We build gantry and pick-and-place machines, and sell spare motors for them through our web shop. We want our own brushless servo motor for one machine axis, supplied without gearing or drive.

1. Volume is 10,000 a year. Aim for a factory cost of USD 190 or less.
2. Output: 1.5 kW at 5000 rpm, 3.05 N m continuous at stall and 7.91 N m peak, in both directions, from our 460 V three-phase drives.
3. Rotor inertia no more than 1.0 kg cm².
4. Smooth crawling: cogging below 2% of stall torque.
5. Mounting to IEC 60072 FF100: 80 j6 pilot, four 7 mm holes on a 100 mm circle. Plain shaft end 16 j6 x 40 mm with an M5 thread.
6. Radial load at mid-shaft: 400 N at 5000 rpm, or 850 N up to 500 rpm, for a rated bearing life of 15,000 hours. Fitting or pulling a coupling puts 300 N along the shaft.
7. Body within 100 mm square. Overall length up to 215 mm, height over the connectors up to 150 mm, mass up to 4.2 kg.
8. Full power without pause in 40 °C air, bolted to a painted aluminium plate of about 300 x 300 x 12 mm. The drive needs a contact that opens when the winding overheats.
9. IP66.
10. Our cables end in M23 x 1 quick-lock plugs: one for three phases and earth, one with 17 ways. Fitters must be able to point each cable forward, outward or rearward by hand. Spares travel by parcel, so the connectors must also be able to lie within the body's outline as seen from above.
11. Feedback: 5 V, 2000 lines, index and commutation signals, matched to the motor before delivery.
12. Our technicians must be able to change any seal that rubs on the shaft, working from outside, and the feedback device with hand tools, without cutting a lead.

---

**Torque in a small, light rotor**

1. *Magnets on the rotor.* The rotor is 38 mm across its magnets, which are 50.8 mm long in all. Stall torque then needs an air-gap shear of 3.05 / (2π x 0.019² x 0.0508) = 26 kPa, which neodymium magnets can sustain. An induction rotor manages about 10 kPa. At the same diameter it would be some 84 mm longer and take the motor to about 277 mm, past the 215 mm limit.

2. *Long and thin.* Torque follows D²L and inertia D⁴L. As solid steel the rotor has about ½ x 0.45 kg x (1.9 cm)² = 0.81 kg cm², and 0.9 with shaft collar and balance rings. A rotor of 48 x 32 mm gives the same torque, but its core alone has 1.3 kg cm² and misses the target.

3. *Twelve separate teeth.* A one-piece stator ring would have slot openings under 2 mm wide, with no room for a winding needle. Each tooth is therefore its own pack of 102 sheets of 0.5 mm, wound in the open with 78 turns of 0.71 mm wire. Hooked tongues tie the teeth into a ring. Four coils in series make a phase, and the phases meet in a star.

4. *Skew in two steps.* Eight poles over twelve teeth cog every 15°. The magnets sit on two hubs turned 7.5° apart, half a period, so the main cogging wave cancels. One hub design does both, because its keyway is 3.75° off a rib and the second hub is turned over. Skewed packs would need another winding shape.

5. *Magnets held twice.* At 5000 rpm each 6.8 g magnet pulls outward with 0.0068 x 0.0173 x 524² = 32 N. Over 284 mm² of glue that is 0.11 MPa. A 0.3 mm glass band backs up the glue and leaves a running gap of 0.5 mm.

**Getting heat out and holding the stator**

6. *Extruded housing, shrunk on.* Copper loss at 1.5 kW and 5000 rpm is about 3 x 2.9² x 2.6 Ω = 66 W; iron and friction bring the estimate to 156 W. The 6063 tube grips the stator directly, so heat crosses no gap. The seat is 79.88 to 79.91 mm for an 80 mm stator. At an estimated 107 °C case the aluminium outgrows the steel by 11e-6 x 80 x 87 = 0.077 mm, which leaves 0.013 mm of grip at the seat's upper limit. That is thin, and a stator slightly under 80 mm would use it up, so epoxy potting also keys into flutes and a groove in the bore. The packs' outside needs a tolerance before release.

7. *Corner channels.* Their floor lies at R44 and the mounting screws at R50, so a 10 mm M6 head clears the tube by 1 mm.

**Shaft loads and growth**

8. *Front bearing fixed, rear one sliding.* The bearing centres are 91 mm apart, and mid-shaft is 35.5 mm ahead of the front one. The front 6004 takes 400 x 126.5 / 91 = 556 N. With a 9.95 kN rating, its life is (9950 / 556)³ = 5730 million turns, or 19,000 hours at 5000 rpm. At 850 N and 500 rpm it is also above 19,000 hours. The spring's 100 N is under 0.2 of the radial load, too little to count. A steel retainer clamps the outer ring against the flange, and a collar and circlip hold the inner ring, so 300 N either way has a solid path. The rear 6202 slides against a 100 N wave spring, because the case grows about 0.09 mm more than the shaft between the bearings.

9. *Shields in the bearings, one seal outside.* Rubbing seals in both bearings would heat the shaft and with it the encoder. A 20 x 47 x 7 lip seal in the pilot keeps water out. Its 19.9 mm track leaves the 16 mm shaft end a square shoulder.

10. *42CrMo4 shaft.* At the 16 mm shoulder, 850 N x 20 mm gives a nominal bending stress of 42 MPa. With a notch factor of 4, which also covers the circlip groove, that is 169 MPa; quenched and tempered, the steel bears about 450 MPa in reversed bending.

**Feedback and cables in an open rear**

11. *Encoder behind the bearing.* A bought hollow-shaft unit sits on the shaft's tail. A flat in line with the keyseat clocks it to the magnets, and a lug on the stator's retaining ring, in a flute of the housing, clocks the stator. The encoder's spring tether has slots for ±6° of trim.

12. *Swivelling elbows side by side.* Straight outlets on the rear would add length and fix the cables' direction. The two bought M23 elbows stand on a pad on the rear casting and turn 180° outward. Facing the shaft, they lie within the body's plan outline.

13. *Everything plugs in from the rear.* Two sockets on the stator's connection board side reach through silicone grommets in the bearing wall. The leads have slack and rise near the swivel axes, so half a turn mostly twists them. The phase plug is 14.2 mm across its corners and drops down the elbow's 15.5 mm bore. Earth has its own lug and screw. A 140 °C switch lies in the potting between coils of two phases.

**Making 10,000 a year to the cost aim**

- Flange, rear casting, cover: die-cast A380. Milling the encoder room from solid would turn most of a block into chips for every motor. Spigots and bearing seats are turned afterwards, and the dies need draft.
- Housing: extruded, sawn, bored and tapped.
- Laminations: stamped and interlocked in one die, which delivers finished packs.
- Hubs: pressed and sintered, bore ground.
- Shaft: turned, keyseated, ground. Balance rings: turned aluminium.
- Retainer and tether: stamped. Labels: die-cut polyester film.
- End caps (PPS) and retaining ring (PBT): injection-moulded. Gasket and grommets: moulded silicone.
- Connection board: four-layer FR4, one layer for each phase and one for the star.
- Bought: bearings, seal, O-rings, magnets, encoder, connectors, sockets, plugs, thermal switch, wire, slot paper, terminal pins, potting resin, key, circlip, wave spring, banding tape, earth lug and washer, leads, cable ties, screws.

**Assembly, from the winding outward**

1. Wind the teeth, close the ring, add retaining ring, thermal switch, board and sockets; solder.
2. Warm the housing, slide in the stator, pot it.
3. Build the rotor: first balance ring, hubs on the key, second balance ring, magnets, band; press on the rear bearing.
4. Clamp the front bearing in the flange, fit the rotor and circlip, and join them to the housing.
5. Fit the rear casting with wave spring and grommets.
6. Fit connectors, plugs and earth lug; then the encoder, and trim it.
7. Tie the leads, close the cover, press in the shaft seal, label.

For service, the cover gives access to the encoder and every plug.

**Check against the brief**

1. Cost: not costed. Castings, extrusion, stamped packs and the shared hub serve it. Quotes must be added up against USD 190.
2. Output: to be tested. The estimate is 3.2 N m at 4.5 A crest and 8.2 N m at 14 A, with 370 V needed at full speed.
3. Inertia: met, about 0.9 kg cm² against 1.0: magnets 0.33, hubs 0.32, shaft 0.16, the rest 0.1.
4. Cogging: to be tested.
5. Mounting: met. The pilot is turned to the limits of j6, +0.012/-0.007 mm. A lower limit of -0.009 mm would ease turning, but miss j6 by 0.002 mm on the loose side. The shaft end is j6 too, +0.008/-0.003 mm. The upper two mounting screws need an angled key, because the connector pad blocks a straight driver.
6. Shaft loads: met by calculation, 19,000 hours against 15,000; 300 N axial is held, as the 6004 allows 2500 N. How long the grease lasts at this heat is to be tested.
7. Size and mass: met. Body 89.4 wide and 90.5 high (limit 100), length 193.5 mm, or 211.3 mm with the connectors facing rearward (215), height 132.5 mm (150), 3.7 kg (4.2).
8. Heat: to be tested. The encoder is estimated at 116 °C against its 120 °C limit. On a bright plate it would pass that limit with the lip seal fitted, so the data sheet must ask for a painted one. The overheating contact is provided. Its switch touches two phases, so a stall on the third must be tested.
9. IP66: to be tested. It depends on the lip seal, which needs grease and renewal every 3 to 12 months. Its NBR is good for about 100 °C; beside a 107 °C case it must become FKM.
10. Connectors: met, 180° each, and within the outline when facing the shaft.
11. Feedback: signals met; matching is trimmed on each motor.
12. Service: met for the seal, which comes out at the front. Seven screws and a plug free the encoder. A new encoder has to be trimmed to its motor again; how to do so with hand tools is still to be worked out.

design.py (build123d, millimetres) builds the pieces and their assembly, and ends with product, the parts list, where each made piece names the folder of its shop programs. Its other words: bodies: what moves as one, the first standing still; joins: how the copies of a body hold; joints: a tree, each at 0 in the pose drawn; holds_by: the pair that keeps a setting, or hand, or load; flexible: thin and springy; stops: copies that meet at the end of a range; cables: drawn only; order: each copy with the way it comes from, and how far; show: about six seconds of the product at work; stands: false if it is held, hung or bolted down; mounted: what a wall, door or bench holds; hosted: borne by the machine named in part_of; part_of: the larger machine; in_place: wound, tied or threaded where it sits; carries: the load of its use; yearly: how many are made in a year; spec: the ratings, loads, sizes and flows of such a product; drives: what moves each axis; tools: tool points with their payload; tolerances: datums, sizes and fits that matter, by piece. Part 1 of 3:

FILE: design.py
"""Brushless servo motor, 100 mm frame: 460 V, 1.5 kW, 5000 rpm, with encoder and two swivelling M23 connectors.

Pieces on the motor's axis are drawn about their own Z, which points to the shaft end; their Y is up.
Stations along the axis are measured from the mounting face.
"""

from functools import cache
from math import asin, cos, radians, sin, tan

from build123d import *


# Front flange: IEC 60072 FF100, pilot 80 j6, four 7 holes on a 100 circle
FLANGE_SIDE, FLANGE_T, FLANGE_CORNER = 89.4, 10, 4
PILOT_D, PILOT_H = 80, 2.8
PILOT_BAND = [-0.007, 0.012]  # j6
MOUNT_CIRCLE, MOUNT_HOLE = 100, 7
AXIS_HEIGHT = FLANGE_SIDE / 2
NOTCH_DEPTH = 6.3
NOTCH = [(-28.6, 47, 0.5), (-28.2, 35.7, 4.3), (-21, 35.7, 4.3), (-11.5, 47, 0.5)]
POCKET_R, POCKET_FLOOR, POCKET_RIB = (26.5, 37.3), -7.8, 4  # four pockets inside the pilot
LEDGE_R, LEDGE_AT, EJECTOR_D, EJECTOR_AT = 29, -5, 4, (2.7, 36.4)  # a step in each pocket, and a pad on each side of a rib
CORNER_POCKET = [(13.5, 41.8, 0.5), (29, 41.8, 1.5), (29, 33.5, 3), (34.3, 27.9, 0.6), (33, 26.7, 0.6), (24, 34.8, 30), (13, 40.2, 0.5)]
SEAL_D, SEAL_W, SEAL_FLOOR, SEAL_GRIP = 47, 7, -7.5, 0.2  # lip seal DIN 3760 20 x 47 x 7, behind the shaft's shoulder
FRONT_BOSS_R, FRONT_LIP_R, RETAINER_BOSS_D = 24.3, 18.5, 7
RETAINER_D, RETAINER_BORE, RETAINER_T, RETAINER_SCREW_R, RETAINER_SCREWS = 58, 37, 2, 25, 4
RETAINER_NIP = 0.2  # the bearing stands so far out of its boss, so that the plate bears on the narrowest ring of ISO 492
STOCK, GATE_STOCK = 0.5, 0.8  # left on the castings' machined faces

# Housing
BODY_HALF, RIB_HALF, CHANNEL_R, HOUSING_L = 44.2, 28.5, 44, 101.5
RIB_ROUND, CHANNEL_ROUND = 1.5, 3
PANEL_HALF, GROOVE_AT, GROOVE_END, GROOVE_DEPTH = 11, 16, 19, 3
PORT_ALONG, PORT_OUT = 23.7, 40.2
FRONT_SCREWS = [(-PORT_ALONG, PORT_OUT), (-PORT_OUT, -PORT_ALONG), (PORT_ALONG, -PORT_OUT), (PORT_OUT, PORT_ALONG)]
REAR_SCREWS = [(-PORT_OUT, PORT_ALONG), (-PORT_ALONG, -PORT_OUT), (PORT_ALONG, -PORT_OUT), (PORT_OUT, PORT_ALONG)]
HOUSING_BORE, REGISTER_D, REGISTER_L = 78.4, 80.5, 7
LOCK_FLUTES, LOCK_FLUTE_R, LOCK_FLUTE_DEPTH = 8, 3, 0.65  # the potting fills them and keys the stator
LOCK_GROOVE_DEPTH, LOCK_GROOVE_FROM, LOCK_GROOVE_W = 1, 5, 3  # likewise along the axis; from the stack's front
CLOCK_W, CLOCK_PLAY = 5, 0.15  # the top flute is square, and takes the retaining ring's lug
RELIEF_DEPTH, RELIEF_W = 0.4, 1.5  # undercut, so that the stator's edge reaches its shoulder
SPIGOT_R, SPIGOT_L, SPIGOT_INNER_R = (REGISTER_D - 0.03) / 2, 6, 37
ORING_CORD, GLAND_DEPTH, GLAND_W, GLAND_FROM = 1.5, 1.15, 2.2, 1.6  # ISO 3601 glands
BODY_ORING, BASE_ORING = 78, 21
LABEL, RATING_PLATE, LABEL_T, LABEL_CORNER = (35, 19.5), (60, 19.5), 0.15, 3

# Tapped holes: thread, pitch, depth of thread, depth of the tap drill's full diameter
BODY_TAP, COVER_TAP, BASE_TAP, RETAINER_TAP = (4, 0.7, 10, 12), (3, 0.5, 7, 8.5), (3, 0.5, 5.8, 6.7), (3, 0.5, 7, 8)
NOSE_TAP, TAIL_TAP = (5, 0.8, 12.5, 16), (4, 0.7, 11, 13.5)  # shaft ends, DIN 332-D
CLEAR_M25, CLEAR_M3, CLEAR_M4, DRILL_POINT = 2.9, 3.4, 4.5, 140

# Rear casting, from its joint face; outlines are the far half, as (x, y, corner radius)
REAR_L, PLATE_T, PAD_HEIGHT, PAD_HALF = 35.5, 3.5, 45.8, 35
REAR_FRONT = [(PAD_HALF, 47, 1), (PAD_HALF, 18.3, 5), (BODY_HALF, 18.3, 1), (BODY_HALF, -RIB_HALF, 1.5),
              (30.5, -RIB_HALF, 3.5), (18.5, -37.3, 3.5), (18.5, -BODY_HALF, 2)]
REAR_BACK = [(34.4, 46.3, 1), (34.4, 15.8, 4.8), (40.5, 15.8, 1), (40.5, -26.5, 1.5),
             (30.2, -26.5, 3.5), (17.8, -36.2, 3.5), (17.8, -42.5, 2)]
FLUTE_AT, FLUTE_R, FLUTE_DEPTH, FLUTE_FALL = 15, 4.5, 1.5, 2.1  # the housing's grooves run out on the tapered sides
ROOM_EDGE = [(28.5, 41.3, 1.5), (26.5, 37.4, 4), (26.5, 33.6, 2.5), (30.8, 29.3, 1.5), (30.8, 12.2, 5), (36.9, 12.2, 1), (36.9, -17.9, 1),
             (33.4, -17.9, 3.5), (31, -21.6, 1.5), (14.2, -34.4, 5), (14.2, -38.9, 1.5)]  # the encoder room
ROOM = [(4.8, 41.3, 1.5), (5.8, 37.6, 1.5), (10.2, 37.6, 1.5), (11.2, 41.3, 1.5), *ROOM_EDGE]  # with ribs for blind screw holes
LIGHTENER_AT, LIGHTENER_D, LIGHTENER_DEPTH = (38.2, -22.7), 6, 23.5  # cored into the thick lower corners
ROOM_DRAFT, WALL_FRONT, WALL_BACK = 0.8, -2.5, -6
REAR_BOSS_R, REAR_BOSS_END, REAR_LIP_R = 21.5, 11, 12.5
WINDOW_W, WINDOW_RIM = 8.6, 2.5  # a window in the bearing wall for each socket, that much longer at each end
GROMMET_LIP, GROMMET_SQUEEZE, GROMMET_BARB, GROMMET_NOSE, GROMMET_GRIP = 1, 0.6, 0.7, 1.4, 0.1
POWER_LEAD_D, SWITCH_LEAD_D, SIGNAL_LEAD_D, LEAD_BEND = 2, 1.4, 0.9, 3.2  # 18, 22 and 26 AWG in ETFE; bends in diameters
POWER_RISERS = [-2.5, 1, 1, -2.5]  # where U, V, W and earth rise, in front of the swivel's axis
PHASE_BOWS, SWITCH_BOW = [13, 10.5, 12.5], 11  # how far the leads stand out behind their plugs
TIE_W, TIE_T, TIE_HEAD, POWER_TIE_DEPTH, FEEDBACK_TIE_DEPTH = 2.5, 1, 4.5, 4, 9.8  # under the pad
TETHER_R, TETHER_SEAT, TETHER_BOSS_D = 31.5, -8.5, 7.5
EARTH_AT, EARTH_SEAT, EARTH_BOSS_D = (-26.5, 4), -11, 9
SWIVEL_BACK, SWIVEL_ASIDE, LEAD_HOLE, LEAD_HOLE_DEPTH = 18.5, 19.3, 19, 17

# Rear cover
COVER = [(33.9, 44.5, 2), (33.9, 15.2, 3.5), (39.9, 15.2, 2), (39.9, -25.9, 3), (30, -25.9, 3.5),
         (17.2, -35.9, 3.5), (17.2, -41.8, 2)]
COVER_T, DOME_R, DOME_H, DOME_EDGE, DOME_LEAN = 2, 30, 4.5, 3, 0.6
COVER_SCREWS = [(-31, 35.8), (-36.3, -22.3), (36.3, -22.3), (31, 35.8)]
GASKET_W, GASKET_H, GASKET_BEVEL = 1.1, 2.05, 0.35  # squeezed by 22% when the cover lies on the casting
GASKET_GROOVE_W, GASKET_GROOVE_DEPTH, GASKET_LAND = 1.5, 1.6, 0.8  # in the casting, a land away from the room
GASKET_PIPS, GASKET_PIP_D = 16, 1.6  # they hold it in its groove
RIM = [(22, 37, 3), (30.3, 22, 3), (30.3, -20.4, 3), (14, -33.9, 3)]  # pilots and stiffens the cover
RIM_T, RIM_H, RIM_DRAFT = 1.6, 3, 0.15

# Stator: 12 teeth, each with 78 turns of 0.71 wire, four in series to a phase, in star
TEETH, STATOR_D, STATOR_BORE, SHRINK = 12, 80, 39.6, 0.09
STATOR_SEAT_BAND = [-0.03, 0]  # SHRINK is the least grip, which outlasts the housing's growth at rated load
PHASES, TOOTH_PHASES = "UVW", "UWV"  # teeth count anticlockwise at the shaft end, so U, V, W turns it clockwise, IEC 60034-8
SHEET_T, SHEETS, STACK_FRONT = 0.5, 102, -35
STACK_L, SLOT_ANGLE = SHEET_T * SHEETS, 360 / TEETH
TOOTH_W, TIP_W, TIP_BACK, YOKE_IN, SLOT_ROUND = 6, 8.8, 21, 35, 0.5
TONGUE_AT, TONGUE_R, TONGUE_OUT, TONGUE_ROUND, TONGUE_PLAY = 38.1, 1, 0.9, 0.25, 0.02  # its head hooks into the next tooth
INTERLOCKS, INTERLOCK_D, INTERLOCK_H, INTERLOCK_GRIP = [(0, 24), (0, 34)], 1.5, 0.25, 0.02
CAP_PEGS, CAP_PEG_HOLE, CAP_PEG_H, CAP_PEG_GRIP = [(-1.6, 37.8), (1.6, 37.8)], 1.8, 2.4, 0.08
LINER_T, LINER_GAP, LINER_LIP, LINER_FLAP_END, LINER_OVER = 0.25, 0.15, 4.3, 23, 1.5
SADDLE_H, SADDLE_ROUND, CHEEK_H, POST_AT, POST_D, POST_H, PEG_D, PEG_H = 3, 1.5, 9.5, 36.6, 3.4, 12.5, 2, 3.4
TERMINAL_AT, TERMINAL_D, TERMINAL_L, TERMINAL_SUNK, TERMINAL_GRIP, TERMINAL_BOSS_D = (4.8, 36.5), 1.2, 9, 3.5, 0.01, 3
TERMINALS = [(side * TERMINAL_AT[0], TERMINAL_AT[1]) for side in (1, -1)]  # a coil's start and finish
WIRE_D, TAIL_FROM, WRAPS = 0.71, 33.5, 3
RING_D, RING_BORE, RING_T, PEG_HOLE = 77.8, 64, 1.6, 2.3
BOARD_D, BOARD_BORE, BOARD_T, TERMINAL_HOLE = 79, 51, 1.6, 1.5
SWITCH_D, SWITCH_H, SWITCH_AT, SWITCH_FOOT, SWITCH_SUNK = 9, 4.3, 28, 7, 4
SWITCH_LEADS, SWITCH_LEAD_HOLE = [(-1.75, 27.2), (1.75, 27.2)], 1.6
POT_H, POT_STEP_R, POT_STEP_H, POT_REAR_STEP_R, POT_COVER, POT_DRAFT = 16.5, 30, 8.5, 23, 3, 0.5

# Sockets on the stator, which reach through the bearing wall, and their plugs
SOCKET_R, SOCKET_H, SOCKET_DEPTH, SOCKET_WALL, SOCKET_PLAY, SOCKET_KEY = 28.5, 21, 8, 0.9, 0.1, 1.4
SOCKET_PIN_D, SOCKET_PIN_HOLE, LATCH_W, LATCH_H, LATCH_AT = 1, 1.3, 3, 0.5, 3
PHASE_PLUG, SWITCH_PLUG, PLUG_GRIP = (13.6, 4), (7.6, 4), 5  # they pass down the elbows
PHASE_WAYS, SWITCH_WAYS = [0, -5, 5], [x for x, _ in SWITCH_LEADS]  # U, V and W; the thermal switch's pair
PHASE_ANGLE, SWITCH_ANGLE = -11, -3.5 * SLOT_ANGLE  # on the stator; the switch lies between two coils, so it feels two phases
WINDOW_ANGLE = (PHASE_ANGLE - SWITCH_ANGLE) / 2
STATOR_TURN = WINDOW_ANGLE - PHASE_ANGLE

# Rotor: 8 poles in two modules, skewed by half a cogging period
POLES, MODULE_L, SKEW = 8, 25.7, 7.5
HUB_BORE, HUB_FLATS, HUB_D, HUB_LEAD = 20, 31, 34.4, 0.5
HUB_PLAY = 0.03  # the hubs slide over the key and are bonded, so their keyways bear no hoop stress
MAGNET_L, MAGNET_W, MAGNET_PLAY, MAGNET_D, MAGNET_CROWN, BAND_T = 25.4, 11.2, 0.3, 38, 17, 0.3
BALANCE_D, BALANCE_BORE, BALANCE_T, BALANCE_EDGE = 37, 19.91, 4, 0.4
KEY_W, KEY_L, KEYSEAT_DEPTH, KEYWAY_DEPTH, KEYWAY_PLAY = 6, 45, 3.5, 2.8, 0.12  # DIN 6885 A
ROTOR_MIDDLE = STACK_FRONT - STACK_L / 2
ROTOR_FRONT, ROTOR_BACK = ROTOR_MIDDLE + MODULE_L + BALANCE_T, ROTOR_MIDDLE - MODULE_L - BALANCE_T

# Bearings as bore, outside, width, inner ring's outside; the circlip as thickness, groove diameter, groove width
FRONT_BEARING, FRONT_BEARING_AT = (20, 42, 12, 27), -9.5
REAR_BEARING, REAR_BEARING_AT, REAR_SEAT_PLAY = (15, 35, 11, 21.4), -101, 0.02
SHAFT_CLIP = (1.2, 19, 1.3)  # DIN 471 20
WAVE_GAP, WAVE_T, WAVE_PRESS = 2.5, 0.5, 0.15
JOURNAL_FIT = 0.012  # m5

# Shaft: IEC 60072 end, 16 j6 x 40, plain, with its shoulder in the mounting face
SHAFT_D, SHAFT_L, SHAFT_BAND = 16, 40, [-0.003, 0.008]
SEAL_TRACK = 19.9  # within DIN 3760's 20 h11, and under the bearing's bore, which passes over it untouched
COLLAR_D, WAIST_D, NECK_D, TAIL_D, TAIL_L = 24, 19, 14.5, 9.98, 14
TAIL_FLAT, TAIL_FLAT_L, TAIL_FLAT_PLAY = 4, 9, 0.03  # in line with the keyseat; it clocks the encoder to the magnets

# Encoder and tether
ENCODER_AT, ENCODER_D, ENCODER_L, ENCODER_FACE = -119.5, 37, 26.5, -4.5
ENCODER_HUB_D, ENCODER_BORE, ENCODER_BOARD, ENCODER_SCREW_SEAT, ENCODER_HOLES = 14, 10, -19.5, -21.5, 14
PLUG_W, PLUG_H, PLUG_IN, PLUG_OUT, PLUG_PITCH, PLUG_SLACK, PLUG_ANGLE = 14, 4.6, 10, 20, 2, 13, -36
TETHER_T, TETHER_BEND_R, TETHER_W, TETHER_BORE = 0.2, 1.2, 16, 18
TETHER_HALF, TETHER_KNEE, TETHER_END, TETHER_SWING = 18.5, 19.5, 35.5, 6
LUG_T, LUG_L, LUG_BARREL, LUG_BORE, WASHER_T = 0.8, 12, 5, 1.6, 0.5  # DIN 46234 4-1, DIN 6798 A 4.3

# Connectors, from the pad and the swivel axis; the nose points along X
BASE_SIDE, BASE_H, BASE_LAND, BASE_HOLES, COLLAR_H, COLLAR_R = 28, 10.3, 5, 22.6, 13.5, 12.75
NOSE_HEIGHT, BARREL_R, ELBOW_R, CREST_R, HOOD_FRONT, ELBOW_BACK = 26.5, 13.5, 13.1, 4, 22.6, 14.6
NOSE_D, NOSE_END, HOOD_SCREW_AT, HOOD_SCREW_SEAT = 23, 41.3, -11, 39.6  # M23 x 1
HOOD_JOINT, HOOD_HOLE_DEPTH = 35.2, 12
SEAM = [(-16, 38.6), (HOOD_SCREW_AT, HOOD_JOINT), (-8.5, 33.5), (-4.5, 33.5), (10.5, 18.5), (13.5, 12.5)]  # between elbow and hood, as (x, z)
HOOD_FLUTES, HOOD_FLUTE_SPAN, ELBOW_FLUTES, ARROW = (22, 36, 50, 64), (-1.5, 20.5), (33, 45, 57), (17.3, 20.9)
ELBOW_BORE, NOSE_SEAT_D, MOUTH_D = 15.5, 21, 19.6
CARRIER_D, CARRIER_FROM, CARRIER_SEAT, CARRIER_TO = 18, 12, 28, 31
CODING_W, CODING_R, CODING_PLAY = 2, 8.6, 0.1  # the key in the nose, which clocks the insert and the cable's plug
CONTACT_FROM, CONTACT_TO, CONTACT_TIP, EARTH_LEADS_BY, CRIMP_WALL = 17, 27, 38.3, 2, 0.3  # barrels lie deep in their chambers
CUP_BORE, CUP_FLOOR, PIN_COLLAR_D = 17, 29, 4
EARTH_SPRING_W, EARTH_SPRING_T, EARTH_SPRING_PRESS = 2, 0.3, 0.15
SWIVEL, STOP_LUG = 180, 20
POWER_PIN_D, SIGNAL_PIN_D, POWER_PIN_R = 2, 1, 5  # 630 V: 5 through air and 9 over the face between two pins
POWER_PIN_ANGLES = [-45, -135, 135, 45]  # U, V, W, earth
POWER_PINS = [(-POWER_PIN_R * sin(radians(angle)), POWER_PIN_R * cos(radians(angle))) for angle in POWER_PIN_ANGLES]
SIGNAL_PINS = ([(6.2 * sin(radians(360 / 11 * k)), 6.2 * cos(radians(360 / 11 * k))) for k in range(11)]
               + [(3.1 * sin(radians(72 * k)), 3.1 * cos(radians(72 * k))) for k in range(5)] + [(0, 0)])
SWITCH_PINS = [SIGNAL_PINS[number - 1] for number in (13, 14)]

# Stations
JOINT_AT = -FLANGE_T - HOUSING_L
BACK_AT = JOINT_AT - REAR_L
SWIVEL_AT = JOINT_AT - SWIVEL_BACK
FRONT_SHOULDER = FRONT_BEARING_AT - FRONT_BEARING[2]
FRONT_BOSS_END = FRONT_SHOULDER + RETAINER_NIP
REAR_BEARING_END = REAR_BEARING_AT - REAR_BEARING[2]
SPRING_FLOOR = REAR_BEARING_END - WAVE_GAP - JOINT_AT
TAIL_END = ENCODER_AT - TAIL_L
TETHER_STEP = JOINT_AT + TETHER_SEAT - ENCODER_AT - ENCODER_FACE - TETHER_T

# Turned faces as (radius, z), each in the order in which it is cut
FLANGE_FACE = [(SEAL_D / 2 - 1.5, PILOT_H), (PILOT_D / 2 - 0.5, PILOT_H), (PILOT_D / 2, PILOT_H - 0.5),
               (PILOT_D / 2, 0), (63, 0)]
SEAL_BORE = [(SEAL_D / 2 + 0.5, PILOT_H), (SEAL_D / 2, PILOT_H - 1), (SEAL_D / 2, SEAL_FLOOR), (FRONT_LIP_R - 1, SEAL_FLOOR)]
FRONT_SEAT_R = FRONT_BEARING[1] / 2
FRONT_BORE = [(FRONT_SEAT_R + 0.5, FRONT_BOSS_END), (FRONT_SEAT_R, FRONT_BOSS_END + 0.5), (FRONT_SEAT_R, FRONT_BEARING_AT),
              (FRONT_LIP_R - 1, FRONT_BEARING_AT)]
SPIGOT = [(SPIGOT_INNER_R - 1, SPIGOT_L), (SPIGOT_R - 0.6, SPIGOT_L), (SPIGOT_R, SPIGOT_L - 0.6), (SPIGOT_R, 0), (63, 0)]
REAR_SEAT_R = (REAR_BEARING[1] + REAR_SEAT_PLAY) / 2
REAR_BORE = [(REAR_SEAT_R + 0.6, REAR_BOSS_END), (REAR_SEAT_R, REAR_BOSS_END - 0.6), (REAR_SEAT_R, SPRING_FLOOR),
             (REAR_LIP_R - 1, SPRING_FLOOR)]
STATOR_SEAT_R, STATOR_STOP = (STATOR_D - SHRINK) / 2, STACK_FRONT + FLANGE_T
REGISTER = [(REGISTER_D / 2 + 0.5, 0), (REGISTER_D / 2, -1), (REGISTER_D / 2, -REGISTER_L)]
HOUSING_FRONT_BORE = [*REGISTER, (HOUSING_BORE / 2, -REGISTER_L - 1)]
HOUSING_REAR_BORE = [*[(r, -HOUSING_L - z) for r, z in REGISTER], (STATOR_SEAT_R, -HOUSING_L + REGISTER_L + 1),
                     (STATOR_SEAT_R, STATOR_STOP), (HOUSING_BORE / 2, STATOR_STOP)]
FRONT_JOURNAL, REAR_JOURNAL, CORE_SEAT = FRONT_BEARING[0] + JOURNAL_FIT, REAR_BEARING[0] + JOURNAL_FIT, HUB_BORE - HUB_PLAY
SHAFT_FRONT = [(SHAFT_D, SHAFT_L, 0, 0.8), (SEAL_TRACK, 0, FRONT_BEARING_AT, 0.5), (FRONT_JOURNAL, FRONT_BEARING_AT, FRONT_SHOULDER, 0.5),
               (COLLAR_D, FRONT_SHOULDER, ROTOR_FRONT, 0.5)]  # steps as diameter, from, to, chamfer
SHAFT_REAR = [(TAIL_D, TAIL_END, ENCODER_AT, 0.5), (NECK_D, ENCODER_AT, REAR_BEARING_END - 1, 0.2),
              (REAR_JOURNAL, REAR_BEARING_END - 1, REAR_BEARING_AT, 0.8), (WAIST_D, REAR_BEARING_AT, ROTOR_BACK - 1, 0.3),
              (CORE_SEAT, ROTOR_BACK - 1, ROTOR_FRONT, 1)]

ON_FLOOR = (Align.CENTER, Align.CENTER, Align.MIN)
HANGING = (Align.CENTER, Align.CENTER, Align.MAX)


# Sketches that several pieces use

def polar(r, angle):
    """The point at that radius, turned anticlockwise from +Y."""
    return -r * sin(radians(angle)), r * cos(radians(angle))


RETAINER_HOLES = [polar(RETAINER_SCREW_R, 360 / RETAINER_SCREWS * k) for k in range(RETAINER_SCREWS)]


def both_sides(half):
    return [*half, *[(-x, y, r) for x, y, r in reversed(half)]]


def inset(corners, by):
    """A clockwise outline with every side moved inward."""
    points, moved = [Vector(x, y) for x, y, _ in corners], []
    for k, point in enumerate(points):
        a, b = (point - points[k - 1]).normalized(), (points[(k + 1) % len(points)] - point).normalized()
        shifted = point + Vector(a.Y + b.Y, -a.X - b.X) * (by / (1 + a.dot(b)))
        moved.append((shifted.X, shifted.Y, corners[k][2]))
    return moved


def widened(corners, by):
    """A clockwise outline at an even distance outside this one: its outer radii grow, and its inner ones shrink."""
    points = [Vector(x, y) for x, y, _ in corners]
    inner = [(point - points[k - 1]).cross(points[(k + 1) % len(points)] - point).Z > 0 for k, point in enumerate(points)]
    return [(x, y, r - by if hollow else r + by) for (x, y, r), hollow in zip(inset(corners, -by), inner)]


def outline(corners, z=0):
    """A polygon at height z whose corners each have their own radius."""
    with BuildSketch(Plane.XY.offset(z)) as sketch:
        with BuildLine():
            FilletPolyline(*[(x, y) for x, y, _ in corners], radius=[r for *_, r in corners], close=True)
        make_face()
    return sketch.sketch


def section(points):
    """Half a section through the Z axis, from points (radius, z)."""
    with BuildSketch(Plane.XZ) as sketch:
        Polygon(*points, align=None)
    return sketch.sketch


def band(r0, r1, z0, z1):
    return section([(r0, z0), (r1, z0), (r1, z1), (r0, z1)])


def bored(face):
    """The room between a turned face and the axis."""
    return section([(0, face[0][1]), *face, (0, face[-1][1])])


def faced(face, to):
    """The room between a turned face and the plane z = to."""
    return section([(face[0][0], to), *face, (face[-1][0], to)])


def steps(rows):
    """The outline of a stepped shaft, from its end inward; a step lower than its chamfer becomes a lead-in cone."""
    points = []
    for d, start, end, edge in rows:
        if not points or d / 2 - edge > points[-1][0]:
            points.append((d / 2 - edge, start))
        points += [(d / 2, start + (edge if end > start else -edge)), (d / 2, end)]
    return points


@cache
def tapped(tap):
    """The room of a blind tapped hole that runs down from z = 0."""
    d, pitch, thread, drilled = tap
    core = (d - pitch) / 2
    with BuildPart() as hole:
        revolve(section([(0, 0), (d / 2, 0), (d / 2, -thread), (core, -thread), (core, -drilled),
                         (0, -drilled - core / tan(radians(DRILL_POINT / 2)))]), Axis.Z)
    return hole.part


def teardrop(plane, r, crest):
    """A circle with a rounded crest that reaches so far along the plane's Y."""
    rise = crest - CREST_R
    lean = asin((r - CREST_R) / rise)
    (x0, y0), (x1, y1) = (r * cos(lean), r * sin(lean)), (CREST_R * cos(lean), rise + CREST_R * sin(lean))
    with BuildSketch(plane) as sketch:
        with BuildLine():
            ThreePointArc((-x0, y0), (0, -r), (x0, y0))
            Line((x0, y0), (x1, y1))
            ThreePointArc((x1, y1), (0, crest), (-x1, y1))
            Line((-x1, y1), (-x0, y0))
        make_face()
    return sketch.sketch


# Case

def flange_casting():
    """The flange as it leaves the die; it parts on its rear face."""
    parting, top, spigot_end = -FLANGE_T - GATE_STOCK, PILOT_H + STOCK, -FLANGE_T - SPIGOT_L - STOCK
    seat, recess, boss_end = FRONT_SEAT_R - STOCK, SEAL_D / 2 - STOCK, FRONT_BOSS_END - STOCK
    with BuildPart() as casting:
        with BuildSketch(Plane.XY.offset(parting)):
            RectangleRounded(FLANGE_SIDE, FLANGE_SIDE, FLANGE_CORNER)
        extrude(amount=STOCK - parting, taper=1.5)
        revolve(section([(0, top), (PILOT_D / 2 + STOCK - 0.1, top), (PILOT_D / 2 + STOCK, 0), (0, 0)]), Axis.Z)
        revolve(section([(SPIGOT_R + STOCK + 0.1, parting), (SPIGOT_R + STOCK - 0.1, spigot_end),
                         (SPIGOT_INNER_R + 0.3, spigot_end), (SPIGOT_INNER_R, parting - 1), (SPIGOT_INNER_R - 1, parting)]), Axis.Z)
        revolve(section([(0, parting), (FRONT_BOSS_R + 1.5, parting), (FRONT_BOSS_R + 0.3, parting - 1.2),
                         (FRONT_BOSS_R - 0.3, boss_end), (0, boss_end)]), Axis.Z)
        with Locations((0, 0, parting)), Locations(*RETAINER_HOLES):
            Cone(RETAINER_BOSS_D / 2, RETAINER_BOSS_D / 2 + 0.3, parting - boss_end, align=HANGING)
        revolve(bored([(recess + 0.2, top), (recess - 0.3, SEAL_FLOOR + STOCK), (FRONT_LIP_R + 0.3, SEAL_FLOOR + STOCK),
                       (FRONT_LIP_R, FRONT_BEARING_AT - STOCK), (seat - 0.3, FRONT_BEARING_AT - STOCK), (seat + 0.3, boss_end)]),
                Axis.Z, mode=Mode.SUBTRACT)
        with BuildSketch(Plane.XY.offset(POCKET_FLOOR)) as pockets:
            Circle(POCKET_R[1])
            Circle(POCKET_R[0], mode=Mode.SUBTRACT)
            with PolarLocations(0, 2, start_angle=45, angular_range=180):
                Rectangle(PILOT_D, POCKET_RIB, mode=Mode.SUBTRACT)
            fillet(pockets.vertices(), 2)
        extrude(amount=top - POCKET_FLOOR, taper=-3, mode=Mode.SUBTRACT)
        fillet(casting.edges().filter_by_position(Axis.Z, POCKET_FLOOR - 0.01, POCKET_FLOOR + 0.01), 1)
        root = POCKET_FLOOR - 1
        revolve(section([(SEAL_D / 2 + 1, LEDGE_AT), (LEDGE_R - 0.3, LEDGE_AT), (LEDGE_R, root), (SEAL_D / 2 + 1, root)]), Axis.Z)
        with PolarLocations(0, 4, start_angle=45), Locations((0, EJECTOR_AT[1], root)), GridLocations(2 * EJECTOR_AT[0], 0, 2, 1):
            Cone(EJECTOR_D / 2 + 0.3, EJECTOR_D / 2, top - root, align=ON_FLOOR)
        with BuildSketch(Plane.XY.offset(-NOTCH_DEPTH)):
            with PolarLocations(0, 4):
                add(outline(CORNER_POCKET))
        extrude(amount=NOTCH_DEPTH + STOCK, dir=(0, 0, 1), taper=-3, mode=Mode.SUBTRACT)
        with BuildSketch(Plane.XY.offset(-NOTCH_DEPTH)):
            with PolarLocations(0, 4):
                add(outline(NOTCH))
        extrude(amount=NOTCH_DEPTH + STOCK, dir=(0, 0, 1), taper=-3, mode=Mode.SUBTRACT)
        with Locations((0, 0, parting)), PolarLocations(MOUNT_CIRCLE / 2, 4, start_angle=45):
            Cone(MOUNT_HOLE / 2 - 0.8, MOUNT_HOLE / 2 - 0.25, STOCK - parting, align=ON_FLOOR, mode=Mode.SUBTRACT)
    return casting.part


def make_front_flange():
    with BuildPart() as flange:
        add(flange_casting())
        revolve(faced(FLANGE_FACE, PILOT_H + 2), Axis.Z, mode=Mode.SUBTRACT)
        revolve(bored(SEAL_BORE), Axis.Z, mode=Mode.SUBTRACT)
        split(bisect_by=Plane.XY.offset(FRONT_BOSS_END), keep=Keep.TOP)
        revolve(bored(FRONT_BORE), Axis.Z, mode=Mode.SUBTRACT)
        revolve(faced([(r, -FLANGE_T - z) for r, z in [(SPIGOT_INNER_R - 1, SPIGOT_L), *SPIGOT[1:]]], -FLANGE_T - SPIGOT_L - 2),
                Axis.Z, mode=Mode.SUBTRACT)
        gland = -FLANGE_T - GLAND_FROM
        revolve(band(REGISTER_D / 2 - GLAND_DEPTH, SPIGOT_R + 1, gland, gland - GLAND_W), Axis.Z, mode=Mode.SUBTRACT)
        with PolarLocations(MOUNT_CIRCLE / 2, 4, start_angle=45):
            Hole(MOUNT_HOLE / 2)
        with Locations(*FRONT_SCREWS):
            Hole(CLEAR_M4 / 2)
        with Locations(Location((0, 0, FRONT_BOSS_END), (180, 0, 0))), Locations(*RETAINER_HOLES):
            add(tapped(RETAINER_TAP), mode=Mode.SUBTRACT)
    return flange.part


def make_bearing_retainer():
    """Clamps the front bearing's outer ring against the flange's lip."""
    with BuildPart() as plate:
        Cylinder(RETAINER_D / 2, RETAINER_T, align=ON_FLOOR)
        Hole(RETAINER_BORE / 2)
        with Locations(*RETAINER_HOLES):
            Hole(CLEAR_M3 / 2)
    return plate.part


def housing_profile():
    """The extrusion's outside: a tube with four flats, channels for the mounting screws and grooved sides."""
    with BuildSketch() as profile:
        Circle(CHANNEL_R)
        Rectangle(2 * BODY_HALF, 2 * RIB_HALF)
        Rectangle(2 * RIB_HALF, 2 * BODY_HALF)
        fillet(profile.vertices().filter_by(lambda v: max(abs(v.X), abs(v.Y)) < BODY_HALF - 1), CHANNEL_ROUND)
        fillet(profile.vertices().filter_by(lambda v: max(abs(v.X), abs(v.Y)) > BODY_HALF - 1), RIB_ROUND)
        for side in (1, -1):
            for way in (1, -1):
                Polygon((side * BODY_HALF, way * PANEL_HALF), (side * (BODY_HALF - GROOVE_DEPTH), way * GROOVE_AT),
                        (side * BODY_HALF, way * GROOVE_END), align=None, mode=Mode.SUBTRACT)
        fillet(profile.vertices().filter_by(lambda v: abs(v.Y) < GROOVE_END + 1), 0.6)
    return profile.sketch


def housing_bore():
    """The extrusion's inside; its flutes are left only in front of the stator's shoulder."""
    with BuildSketch() as bore:
        Circle(HOUSING_BORE / 2)
        with PolarLocations(HOUSING_BORE / 2 + LOCK_FLUTE_DEPTH - LOCK_FLUTE_R, LOCK_FLUTES):
            Circle(LOCK_FLUTE_R)
        RectangleRounded(CLOCK_W, HOUSING_BORE / 2 + LOCK_FLUTE_DEPTH + 0.02, 0.3, align=(Align.CENTER, Align.MIN))
    return bore.sketch


def lock_groove(stack_front):
    start = stack_front + LOCK_GROOVE_FROM
    return band(HOUSING_BORE / 2 - 1, HOUSING_BORE / 2 + LOCK_GROOVE_DEPTH, start, start + LOCK_GROOVE_W)


def make_housing():
    with BuildPart() as housing:
        extrude(housing_profile(), HOUSING_L, dir=(0, 0, -1))
        extrude(housing_bore(), HOUSING_L, dir=(0, 0, -1), mode=Mode.SUBTRACT)
        revolve(lock_groove(STATOR_STOP), Axis.Z, mode=Mode.SUBTRACT)
        revolve(bored(HOUSING_FRONT_BORE), Axis.Z, mode=Mode.SUBTRACT)
        revolve(bored(HOUSING_REAR_BORE), Axis.Z, mode=Mode.SUBTRACT)
        revolve(band(0, STATOR_SEAT_R + RELIEF_DEPTH, STATOR_STOP - RELIEF_W, STATOR_STOP), Axis.Z, mode=Mode.SUBTRACT)
        with Locations(*FRONT_SCREWS):
            add(tapped(BODY_TAP), mode=Mode.SUBTRACT)
        with Locations(*[Location((x, y, -HOUSING_L), (180, 0, 0)) for x, y in REAR_SCREWS]):
            add(tapped(BODY_TAP), mode=Mode.SUBTRACT)
    return housing.part


def plate_outline(depth):
    """The rear casting's front plate, which follows the housing, with grooves of that depth."""
    groove = [(BODY_HALF, GROOVE_END, 1), (BODY_HALF - depth, GROOVE_AT - 0.5, 1.5), (BODY_HALF, PANEL_HALF, 1)]
    channel = (CHANNEL_R ** 2 - RIB_HALF ** 2) ** 0.5 + 0.3
    return both_sides([REAR_FRONT[0], (PAD_HALF, RIB_HALF, CHANNEL_ROUND), (BODY_HALF, RIB_HALF, RIB_ROUND), *groove,
                       *[(x, -y, r) for x, y, r in reversed(groove)], (BODY_HALF, -RIB_HALF, RIB_ROUND),
                       (channel, -RIB_HALF, CHANNEL_ROUND), (RIB_HALF, -channel, CHANNEL_ROUND), (RIB_HALF, -BODY_HALF, RIB_ROUND)])


def socket_outline(plug, grown=0):
    """The outside of the socket for a plug of that size."""
    wall = SOCKET_PLAY + SOCKET_WALL + grown
    with BuildSketch() as sketch:
        RectangleRounded(plug[0] + 2 * wall, plug[1] + 2 * wall, wall)
    return sketch.sketch


def window(plug, grown=0):
    """The slot in the bearing wall round a socket."""
    with BuildSketch() as slot:
        SlotOverall(plug[0] + 2 * (SOCKET_PLAY + SOCKET_WALL + WINDOW_RIM + grown), WINDOW_W + 2 * grown)
    return slot.sketch


PHASE_WINDOW, SWITCH_WINDOW = [Rot(0, 0, side * WINDOW_ANGLE) * Pos(0, SOCKET_R) for side in (1, -1)]


def gasket_line(out=0):
    """The face inside the middle line of the gasket's groove, or inside a line so much further out."""
    return outline(widened(both_sides(ROOM_EDGE), GASKET_LAND + GASKET_GROOVE_W / 2 + out))


def gasket_band(width):
    with BuildSketch() as sketch:
        add(gasket_line(width / 2))
        add(gasket_line(-width / 2), mode=Mode.SUBTRACT)
    return sketch.sketch


def rear_casting():
    """The rear end shield as it leaves the die; it parts behind its front plate."""
    back, spigot_end, seat = -REAR_L - STOCK, SPIGOT_L + STOCK, REAR_BEARING[1] / 2 - STOCK
    with BuildPart() as casting:
        loft([outline(both_sides(REAR_FRONT), -PLATE_T), outline(both_sides(REAR_BACK), back)], ruled=True)
        for side in (1, -1):
            for way in (1, -1):
                start = Vector(side * (BODY_HALF - FLUTE_DEPTH + FLUTE_R), way * FLUTE_AT, -PLATE_T)
                with BuildSketch(Plane(start), Plane(start + Vector(-side * FLUTE_FALL, -way, back + PLATE_T))):
                    Circle(FLUTE_R)
                loft(mode=Mode.SUBTRACT)
        loft([outline(plate_outline(FLUTE_DEPTH), -PLATE_T), outline(inset(plate_outline(GROOVE_DEPTH), 0.15), STOCK)], ruled=True)
        loft([outline(inset(both_sides(ROOM), ROOM_DRAFT), WALL_BACK), outline(both_sides(ROOM), back)], ruled=True, mode=Mode.SUBTRACT)
        revolve(section([(0, 0), (SPIGOT_R + STOCK + 0.1, 0), (SPIGOT_R + STOCK - 0.1, spigot_end), (0, spigot_end)]), Axis.Z)
        revolve(bored([(SPIGOT_INNER_R + 0.3, spigot_end), (SPIGOT_INNER_R - 0.2, WALL_FRONT + 1), (SPIGOT_INNER_R - 1.2, WALL_FRONT)]),
                Axis.Z, mode=Mode.SUBTRACT)
        revolve(bored([(REAR_BOSS_R - 0.3, REAR_BOSS_END), (REAR_BOSS_R + 0.3, WALL_FRONT + 1.2), (REAR_BOSS_R + 1.5, WALL_FRONT)]), Axis.Z)
        revolve(bored([(seat + 0.2, REAR_BOSS_END), (seat - 0.4, SPRING_FLOOR + STOCK), (REAR_LIP_R + 0.1, SPRING_FLOOR + STOCK),
                       (REAR_LIP_R, -PLATE_T), (REAR_LIP_R + 0.25, WALL_BACK)]), Axis.Z, mode=Mode.SUBTRACT)
        for place, plug in [(PHASE_WINDOW, PHASE_PLUG), (SWITCH_WINDOW, SWITCH_PLUG)]:
            waist = Pos(0, 0, -PLATE_T) * place * window(plug)
            extrude(waist, WALL_FRONT + PLATE_T, dir=(0, 0, 1), taper=-5, mode=Mode.SUBTRACT)
            extrude(waist, -WALL_BACK - PLATE_T, dir=(0, 0, -1), taper=-5, mode=Mode.SUBTRACT)
        with Locations((0, TETHER_R, WALL_BACK), (0, -TETHER_R, WALL_BACK)):
            Cone(TETHER_BOSS_D / 2, TETHER_BOSS_D / 2 + 0.3, WALL_BACK - TETHER_SEAT, align=HANGING)
        with Locations((0, LIGHTENER_AT[1], STOCK)), GridLocations(2 * LIGHTENER_AT[0], 0, 2, 1):
            Cone(LIGHTENER_D / 2 - 0.7, LIGHTENER_D / 2, LIGHTENER_DEPTH, align=HANGING, mode=Mode.SUBTRACT)
        with Locations((*EARTH_AT, WALL_BACK)):
            Cone(EARTH_BOSS_D / 2, EARTH_BOSS_D / 2 + 0.4, WALL_BACK - EARTH_SEAT, align=HANGING)
    return casting.part


def make_rear_casting():
    pad = Plane((0, PAD_HEIGHT, -SWIVEL_BACK), x_dir=(1, 0, 0), z_dir=(0, 1, 0))
    with BuildPart() as rear:
        add(rear_casting())
        revolve(faced(SPIGOT, SPIGOT_L + 2), Axis.Z, mode=Mode.SUBTRACT)
        revolve(band(REGISTER_D / 2 - GLAND_DEPTH, SPIGOT_R + 1, GLAND_FROM, GLAND_FROM + GLAND_W), Axis.Z, mode=Mode.SUBTRACT)
        revolve(bored(REAR_BORE), Axis.Z, mode=Mode.SUBTRACT)
        split(bisect_by=Plane.XY.offset(-REAR_L), keep=Keep.TOP)
        extrude(Pos(0, 0, -REAR_L) * gasket_band(GASKET_GROOVE_W), GASKET_GROOVE_DEPTH, dir=(0, 0, 1), mode=Mode.SUBTRACT)
        split(bisect_by=pad, keep=Keep.BOTTOM)
        with Locations(*REAR_SCREWS):
            Hole(CLEAR_M4 / 2, PLATE_T)
        with Locations(*[Location((x, y, -REAR_L), (180, 0, 0)) for x, y in COVER_SCREWS]):
            add(tapped(COVER_TAP), mode=Mode.SUBTRACT)
        with Locations((0, TETHER_R, 0), (0, -TETHER_R, 0)):
            Hole(3 / 2, -TETHER_SEAT)
        with Locations(EARTH_AT):
            Hole(4 / 2, -EARTH_SEAT)
        with Locations(pad), GridLocations(2 * SWIVEL_ASIDE, 0, 2, 1):
            Cylinder(LEAD_HOLE / 2, LEAD_HOLE_DEPTH, align=HANGING, mode=Mode.SUBTRACT)
            with GridLocations(BASE_HOLES, BASE_HOLES, 2, 2):
                add(tapped(BASE_TAP), mode=Mode.SUBTRACT)
    return rear.part


def grommet(plug):
    """Seals round a socket and steadies it; its lip lies on one face of the wall and its barb snaps out behind the other."""
    waist = WALL_FRONT - WALL_BACK + 0.1
    with BuildPart() as collar:
        extrude(window(plug, GROMMET_LIP), GROMMET_LIP)
        extrude(window(plug, GROMMET_SQUEEZE / 2), waist, dir=(0, 0, -1), taper=1)
        extrude(Pos(0, 0, -waist) * window(plug, GROMMET_BARB), GROMMET_NOSE, dir=(0, 0, -1), taper=30)
        extrude(socket_outline(plug, -GROMMET_GRIP), waist + GROMMET_NOSE, both=True, mode=Mode.SUBTRACT)
        extrude(socket_outline(plug, -GROMMET_GRIP), GROMMET_LIP, taper=-35, mode=Mode.SUBTRACT)
    return collar.part


def make_phase_grommet():
    return grommet(PHASE_PLUG)


def make_switch_grommet():
    return grommet(SWITCH_PLUG)


def make_rear_cover():
    rim = both_sides(RIM)
    with BuildPart() as cover:
        extrude(outline(both_sides(COVER)), COVER_T, dir=(0, 0, -1))
        with Locations((0, 0, -COVER_T)):
            Cone(DOME_R - DOME_LEAN, DOME_R, DOME_H, align=HANGING)
        fillet(cover.edges().sort_by(Axis.Z)[0], DOME_EDGE)
        fillet(cover.edges().filter_by(GeomType.CIRCLE).filter_by(lambda edge: abs(edge.radius - DOME_R) < 0.01), 0.8)
        Cone(DOME_R - DOME_LEAN - COVER_T - 0.3, DOME_R - COVER_T - 0.3, DOME_H - 0.2, align=HANGING, mode=Mode.SUBTRACT)
        fillet(cover.edges().filter_by_position(Axis.Z, -DOME_H, -DOME_H + 0.3).filter_by(GeomType.CIRCLE), DOME_EDGE - COVER_T)
        loft([outline(rim), outline(inset(rim, RIM_DRAFT), RIM_H)], ruled=True)
        loft([outline(inset(rim, RIM_T)), outline(inset(rim, RIM_T - RIM_DRAFT), RIM_H)], ruled=True, mode=Mode.SUBTRACT)
        with Locations(*COVER_SCREWS):
            Hole(CLEAR_M3 / 2)
    return cover.part


def make_cover_gasket():
    """Moulded to the line of its groove, and pressed into it before the cover goes on."""
    middle = gasket_line().face().outer_wire()
    with BuildPart() as gasket:
        extrude(gasket_band(GASKET_W), GASKET_H / 2, both=True)
        levels = gasket.edges().group_by(Axis.Z)
        chamfer(levels[0] + levels[-1], GASKET_BEVEL)
        with Locations(*[middle @ ((k + 0.5) / GASKET_PIPS) for k in range(GASKET_PIPS)]):
            Cylinder(GASKET_PIP_D / 2, GASKET_H / 3)
    return gasket.part


def label(size):
    with BuildPart() as film:
        with BuildSketch():
            RectangleRounded(*size, LABEL_CORNER)
        extrude(amount=LABEL_T)
    return film.part


def make_warning_label():
    return label(LABEL)


def make_rating_plate():
    return label(RATING_PLATE)


# Stator; each tooth stands along Y, and the front of the stack is z = 0

def slot_middle(y, back=0):
    """How far from the tooth's middle the slot's middle lies, or a line that stays so far back from it."""
    return y * tan(radians(SLOT_ANGLE / 2)) - back / cos(radians(SLOT_ANGLE / 2))


def tooth_outline():
    """Its tongue slides along the axis into the next tooth's groove and hooks there, so the closed ring can't spread."""
    far = STATOR_D / 2 + 1
    half = [(slot_middle(far), far), (slot_middle(YOKE_IN), YOKE_IN), (TOOTH_W / 2, YOKE_IN), (TOOTH_W / 2, TIP_BACK),
            (TIP_W / 2, TIP_BACK), (TIP_W / 2, STATOR_BORE / 2 - 2)]
    tongue, groove = [Vector(-TONGUE_OUT, TONGUE_AT).rotate(Axis.Z, side * SLOT_ANGLE / 2) for side in (1, -1)]
    with BuildSketch() as tooth:
        Polygon(*half, *[(-x, y) for x, y in reversed(half)], align=None)
        Circle(STATOR_D / 2, mode=Mode.INTERSECT)
        Circle(STATOR_BORE / 2, mode=Mode.SUBTRACT)
        fillet(tooth.vertices().filter_by(lambda v: abs(v.X) < TIP_W / 2 + 0.1), SLOT_ROUND)
        with Locations(tongue):
            Circle(TONGUE_R)
        with Locations(groove):
            Circle(TONGUE_R + TONGUE_PLAY, mode=Mode.SUBTRACT)
        for side in (1, -1):
            fillet(tooth.vertices().sort_by_distance(polar(TONGUE_AT, side * SLOT_ANGLE / 2))[:2], TONGUE_ROUND)
        with Locations(*CAP_PEGS):
            Circle(CAP_PEG_HOLE / 2, mode=Mode.SUBTRACT)
    return tooth.sketch


def make_lamination():
    """Two half-shears lock each sheet into the one before it, in the die; they lie along the flux, so they enclose none."""
    with BuildPart() as lamination:
        extrude(tooth_outline(), SHEET_T)
        with Locations(*INTERLOCKS):
            Cylinder((INTERLOCK_D + INTERLOCK_GRIP) / 2, SHEET_T + INTERLOCK_H, align=ON_FLOOR)
            Cylinder(INTERLOCK_D / 2, INTERLOCK_H, align=ON_FLOOR, mode=Mode.SUBTRACT)
    return lamination.part


def make_end_lamination():
    """The first sheet of each tooth is pierced in place of the half-shears, which parts one pack from the next."""
    with BuildPart() as lamination:
        extrude(tooth_outline(), SHEET_T)
        with Locations(*INTERLOCKS):
            Hole(INTERLOCK_D / 2)
    return lamination.part


def liner_line(depth):
    """The corners of the slot liner, so far in from its outer face."""
    x, low, high, back = TOOTH_W / 2 + depth, TIP_BACK + depth, YOKE_IN - depth, LINER_GAP + depth
    end = Vector(slot_middle(LINER_FLAP_END, LINER_GAP), LINER_FLAP_END) + Vector(polar(depth, 90 - SLOT_ANGLE / 2))
    return [(LINER_LIP, low), (x, low), (x, high), (slot_middle(high, back), high), (end.X, end.Y)]


@cache
def make_slot_liner():
    """It stands out at both ends, over the joint between iron and end cap."""
    with BuildPart() as liner:
        with BuildSketch():
            with BuildLine():
                FilletPolyline(*liner_line(0), radius=SLOT_ROUND)
                FilletPolyline(*liner_line(LINER_T), radius=SLOT_ROUND - LINER_T)
                Line(liner_line(0)[0], liner_line(LINER_T)[0])
                Line(liner_line(0)[-1], liner_line(LINER_T)[-1])
            make_face()
        extrude(amount=STACK_L / 2 + LINER_OVER, both=True)
    return liner.part

@cache
def make_end_cap():
    """Saddle and cheeks carry the coil's head, and two bosses its terminal pins; the post takes the retaining ring or the board."""
    with BuildPart() as cap:
        with BuildSketch(Plane.XZ.offset(-YOKE_IN - 0.5)) as saddle:
            Rectangle(TOOTH_W, SADDLE_H, align=(Align.CENTER, Align.MIN))
            fillet(saddle.vertices().group_by(Axis.Y)[-1], SADDLE_ROUND - LINER_T / 2)
        extrude(amount=YOKE_IN - TIP_BACK + 1)
        for width, y0, y1, height in [(TIP_W, TIP_BACK - 1.05, TIP_BACK, 6), (16, YOKE_IN, YOKE_IN + 1.5, CHEEK_H),
                                      (7.6, YOKE_IN + 0.3, YOKE_IN + 3.9, 1.5)]:
            with BuildSketch(), Locations((0, (y0 + y1) / 2)):
                RectangleRounded(width, y1 - y0, 0.4)
            extrude(amount=height, taper=1)
        with Locations(*TERMINALS):
            Cone(TERMINAL_BOSS_D / 2 - 0.05, TERMINAL_BOSS_D / 2 - 0.25, CHEEK_H, align=ON_FLOOR)
        with Locations((0, 0, CHEEK_H)), Locations(*TERMINALS):
            Hole((TERMINAL_D - TERMINAL_GRIP) / 2, TERMINAL_SUNK)
        with Locations((0, POST_AT, 0)):
            Cone(POST_D / 2, POST_D / 2 - 0.2, POST_H, align=ON_FLOOR)
        with Locations((0, POST_AT, POST_H)):
            Cone(PEG_D / 2 + 0.03, PEG_D / 2 - 0.03, PEG_H, align=ON_FLOOR)
        with Locations(*CAP_PEGS):
            Cone(CAP_PEG_HOLE / 2 - 0.02, (CAP_PEG_HOLE + CAP_PEG_GRIP) / 2, CAP_PEG_H, align=HANGING)
        for end in (0, -1):
            chamfer(cap.edges().group_by(Axis.Z)[end], 0.3)
    return cap.part


@cache
def make_terminal_pin():
    with BuildPart() as pin:  # the knurl on its foot, which cuts into the end cap, is undrawn
        Cylinder(TERMINAL_D / 2, TERMINAL_L, align=ON_FLOOR)
        chamfer(pin.edges().filter_by(GeomType.CIRCLE), TERMINAL_D / 3)
    return pin.part


@cache
def make_coil():
    """The wound pack fills half of each slot; its start and finish are wrapped round the terminal pins."""
    window, clear = (TOOTH_W + 2 * LINER_T, STACK_L + 2 * SADDLE_H), 2 * LINER_T
    with BuildPart() as coil:
        for y in (TIP_BACK + clear, YOKE_IN - clear):
            build = slot_middle(y, LINER_GAP + LINER_T) - window[0] / 2
            with BuildSketch(Plane.XZ.offset(-y)), Locations((0, -STACK_L / 2)):
                RectangleRounded(window[0] + 2 * build, window[1] + 2 * build, SADDLE_ROUND + build)
        loft(ruled=True)
        with BuildSketch(Plane.XZ), Locations((0, -STACK_L / 2)):
            RectangleRounded(*window, SADDLE_ROUND)
        extrude(amount=-YOKE_IN, mode=Mode.SUBTRACT)
        with Locations(*[(x, TAIL_FROM, -STACK_L - SADDLE_H) for x, _ in TERMINALS]):
            Cylinder(WIRE_D / 2, CHEEK_H - SADDLE_H + 2 * WIRE_D, align=HANGING)
        with BuildSketch(Plane.XY.offset(-STACK_L - CHEEK_H - WIRE_D / 2)), Locations(*TERMINALS):
            Rectangle(0.9 * WIRE_D, TERMINAL_AT[1] - TAIL_FROM, align=(Align.CENTER, Align.MAX))
        extrude(amount=-WIRE_D)
        with Locations(*[(x, y, -STACK_L - CHEEK_H - 0.1) for x, y in TERMINALS]):
            Cylinder(TERMINAL_D / 2 + WIRE_D, WRAPS * WIRE_D, align=HANGING)
            Cylinder(TERMINAL_D / 2, WRAPS * WIRE_D, align=HANGING, mode=Mode.SUBTRACT)
    return coil.part


def ring_blank():
    """The lug runs into the housing's square flute and clocks the stator; its slanted sides lead it in."""
    half, tip = (CLOCK_W - CLOCK_PLAY) / 2, HOUSING_BORE / 2 + LOCK_FLUTE_DEPTH - CLOCK_PLAY
    with BuildPart() as ring:
        Cylinder(RING_D / 2, RING_T, align=ON_FLOOR)
        with BuildSketch(Plane.XZ):
            Polygon((-half, 0), (half, 0), (half, 0.6), (half - 1, RING_T), (1 - half, RING_T), (-half, 0.6), align=None)
        extrude(amount=-tip)
        Hole(RING_BORE / 2)
    return ring.part


def make_retaining_ring():
    with BuildPart() as ring:
        add(ring_blank())
        with PolarLocations(POST_AT, TEETH, start_angle=STATOR_TURN):
            Hole(PEG_HOLE / 2)
    return ring.part


def make_connection_board():
    """Seen from the rear, so that its angles run the other way."""
    with BuildPart() as board:
        Cylinder(BOARD_D / 2, BOARD_T, align=ON_FLOOR)
        Hole(BOARD_BORE / 2)
        with PolarLocations(POST_AT, TEETH):
            Hole(PEG_HOLE / 2)
        with PolarLocations(0, TEETH), Locations(*TERMINALS):
            Hole(TERMINAL_HOLE / 2)
        with Locations(Rot(0, 0, -PHASE_ANGLE)), Locations(*[(x, SOCKET_R) for x in PHASE_WAYS]):
            Hole(SOCKET_PIN_HOLE / 2)
        with Locations(Rot(0, 0, -SWITCH_ANGLE)), Locations(*SWITCH_LEADS):
            Hole(SWITCH_LEAD_HOLE / 2)
    return board.part


@cache
def make_thermal_switch():
    """Its sleeved leads pass through bare holes in the board, 3 clear of all copper, into their socket."""
    with BuildPart() as switch:
        with Locations((0, SWITCH_AT, -STACK_L - SWITCH_FOOT)):
            Cylinder(SWITCH_D / 2, SWITCH_H, align=HANGING)
        with Locations(*[(x, y, -STACK_L - SWITCH_FOOT - SWITCH_H) for x, y in SWITCH_LEADS]):
            Cylinder(SWITCH_LEAD_D / 2, POST_H + BOARD_T + SWITCH_SUNK - SWITCH_FOOT - SWITCH_H, align=HANGING)
    return switch.part


def plug_outline(plug, grown=0):
    """One corner is cut off, so that it enters one way only."""
    with BuildSketch() as sketch:
        Rectangle(plug[0] + 2 * grown, plug[1] + 2 * grown)
        chamfer(sketch.vertices().sort_by_distance(plug)[0], SOCKET_KEY)
    return sketch.sketch


def socket(plug):
    """Stands on the board, with its mouth along Z."""
    with BuildPart() as shroud:  # its contacts are undrawn
        extrude(socket_outline(plug), SOCKET_H)
        chamfer(shroud.edges().group_by(Axis.Z)[-1], 0.5)
        extrude(Pos(0, 0, SOCKET_H) * plug_outline(plug, SOCKET_PLAY), SOCKET_DEPTH, dir=(0, 0, -1), mode=Mode.SUBTRACT)
        with Locations((0, 0, SOCKET_H - LATCH_AT + SOCKET_PLAY)):
            Box(LATCH_W + 2 * SOCKET_PLAY, plug[1], LATCH_AT, align=(Align.CENTER, Align.MIN, Align.MAX), mode=Mode.SUBTRACT)
    return shroud.part


@cache
def make_phase_socket():
    with BuildPart() as header:
        add(socket(PHASE_PLUG))
        with Locations(*[(x, 0) for x in PHASE_WAYS]):
            Cylinder(SOCKET_PIN_D / 2, BOARD_T + 0.8, align=HANGING)
    return header.part


@cache
def make_switch_socket():
    with BuildPart() as header:
        add(socket(SWITCH_PLUG))
        with Locations(*[(x, y - SOCKET_R) for x, y in SWITCH_LEADS]):
            Cylinder(SWITCH_LEAD_D / 2, SWITCH_SUNK, align=ON_FLOOR, mode=Mode.SUBTRACT)
    return header.part


def lead_plug(plug):
    """As it sits in its socket; a barb on its side snaps into the socket's window."""
    side, catch = plug[1] / 2, SOCKET_H - LATCH_AT
    with BuildPart() as body:
        extrude(Pos(0, 0, SOCKET_H - SOCKET_DEPTH) * plug_outline(plug), SOCKET_DEPTH + PLUG_GRIP, dir=(0, 0, 1))
        chamfer(body.edges().group_by(Axis.Z)[0], 0.4)
        with BuildSketch(Plane.YZ):
            Polygon((side, catch - 4 * LATCH_H), (side + LATCH_H, catch - LATCH_H), (side, catch), align=None)
        extrude(amount=LATCH_W / 2, both=True)
        with Locations((0, 0, SOCKET_H + PLUG_GRIP)):
            Box(plug[0] - 3, plug[1] + 2, 1, align=HANGING)
    return body.part


TOOTH_TURNS = [Rot(0, 0, k * SLOT_ANGLE) for k in range(TEETH)]
OVER = Rot(0, 180, 0)
REAR_END = Pos(0, 0, -STACK_L) * OVER
LINER_PLACES = [turn * Pos(0, 0, -STACK_L / 2) * side for turn in TOOTH_TURNS for side in (Pos(), OVER)]
TERMINAL_PLACES = [turn * REAR_END * Pos(x, y, CHEEK_H - TERMINAL_SUNK) for turn in TOOTH_TURNS for x, y in TERMINALS]
RING_PLACE, SWITCH_PLACE = Rot(0, 0, -STATOR_TURN) * Pos(0, 0, POST_H), Rot(0, 0, SWITCH_ANGLE)
PHASE_SOCKET, SWITCH_SOCKET = [Rot(0, 0, angle) * REAR_END * Pos(0, SOCKET_R, POST_H + BOARD_T) for angle in (PHASE_ANGLE, SWITCH_ANGLE)]


def make_potting():
    """Epoxy round both coil heads and over the board and its joints, joined through the slot openings.

    Its mould bears on the housing's ends, so a longer or shorter stack changes only the cover over the board.
    """
    # It also soaks the coils and fills the rest of each slot
    inner, board = STATOR_BORE / 2 + 0.1, -STACK_L - POST_H
    back, rear_step = board - BOARD_T - POT_COVER, -STACK_L - POT_STEP_H
    with BuildPart() as potting:
        extrude(housing_bore().rotate(Axis.Z, -STATOR_TURN), POT_H)
        revolve(bored([(inner, 0), (inner, POT_STEP_H), (POT_STEP_R, POT_STEP_H), (POT_STEP_R + POT_DRAFT, POT_H)]), Axis.Z, mode=Mode.SUBTRACT)
        revolve(lock_groove(0), Axis.Z)
        revolve(section([(inner, -STACK_L), (STATOR_SEAT_R, -STACK_L), (STATOR_SEAT_R, back), (POT_REAR_STEP_R + POT_DRAFT, back),
                         (POT_REAR_STEP_R, rear_step), (inner, rear_step)]), Axis.Z)
        with BuildSketch(), PolarLocations(inner + 1, TEETH, start_angle=SLOT_ANGLE / 2):
            Rectangle(1.8, 1.2)
        extrude(amount=-STACK_L)
        revolve(band(BOARD_BORE / 2, BOARD_D / 2, board, board - BOARD_T), Axis.Z, mode=Mode.SUBTRACT)
        add(RING_PLACE * ring_blank(), mode=Mode.SUBTRACT)
        with Locations(*TOOTH_TURNS):
            add(make_coil(), mode=Mode.SUBTRACT)
        with Locations(*TOOTH_TURNS, *[turn * REAR_END for turn in TOOTH_TURNS]):
            add(make_end_cap(), mode=Mode.SUBTRACT)
        with Locations(*LINER_PLACES):
            add(make_slot_liner(), mode=Mode.SUBTRACT)
        with Locations(*TERMINAL_PLACES):
            Cylinder(TERMINAL_D / 2, TERMINAL_L, align=ON_FLOOR, mode=Mode.SUBTRACT)
        add([SWITCH_PLACE * make_thermal_switch(), PHASE_SOCKET * make_phase_socket(), SWITCH_SOCKET * make_switch_socket()], mode=Mode.SUBTRACT)
    return potting.part


# Rotor

def centre_hole(tap):
    """The 60 degree seat for a lathe centre at the mouth of a tapped hole."""
    r = tap[0] / 2 + 0.7
    return [(r, 0), (0, -r / tan(radians(30)))]
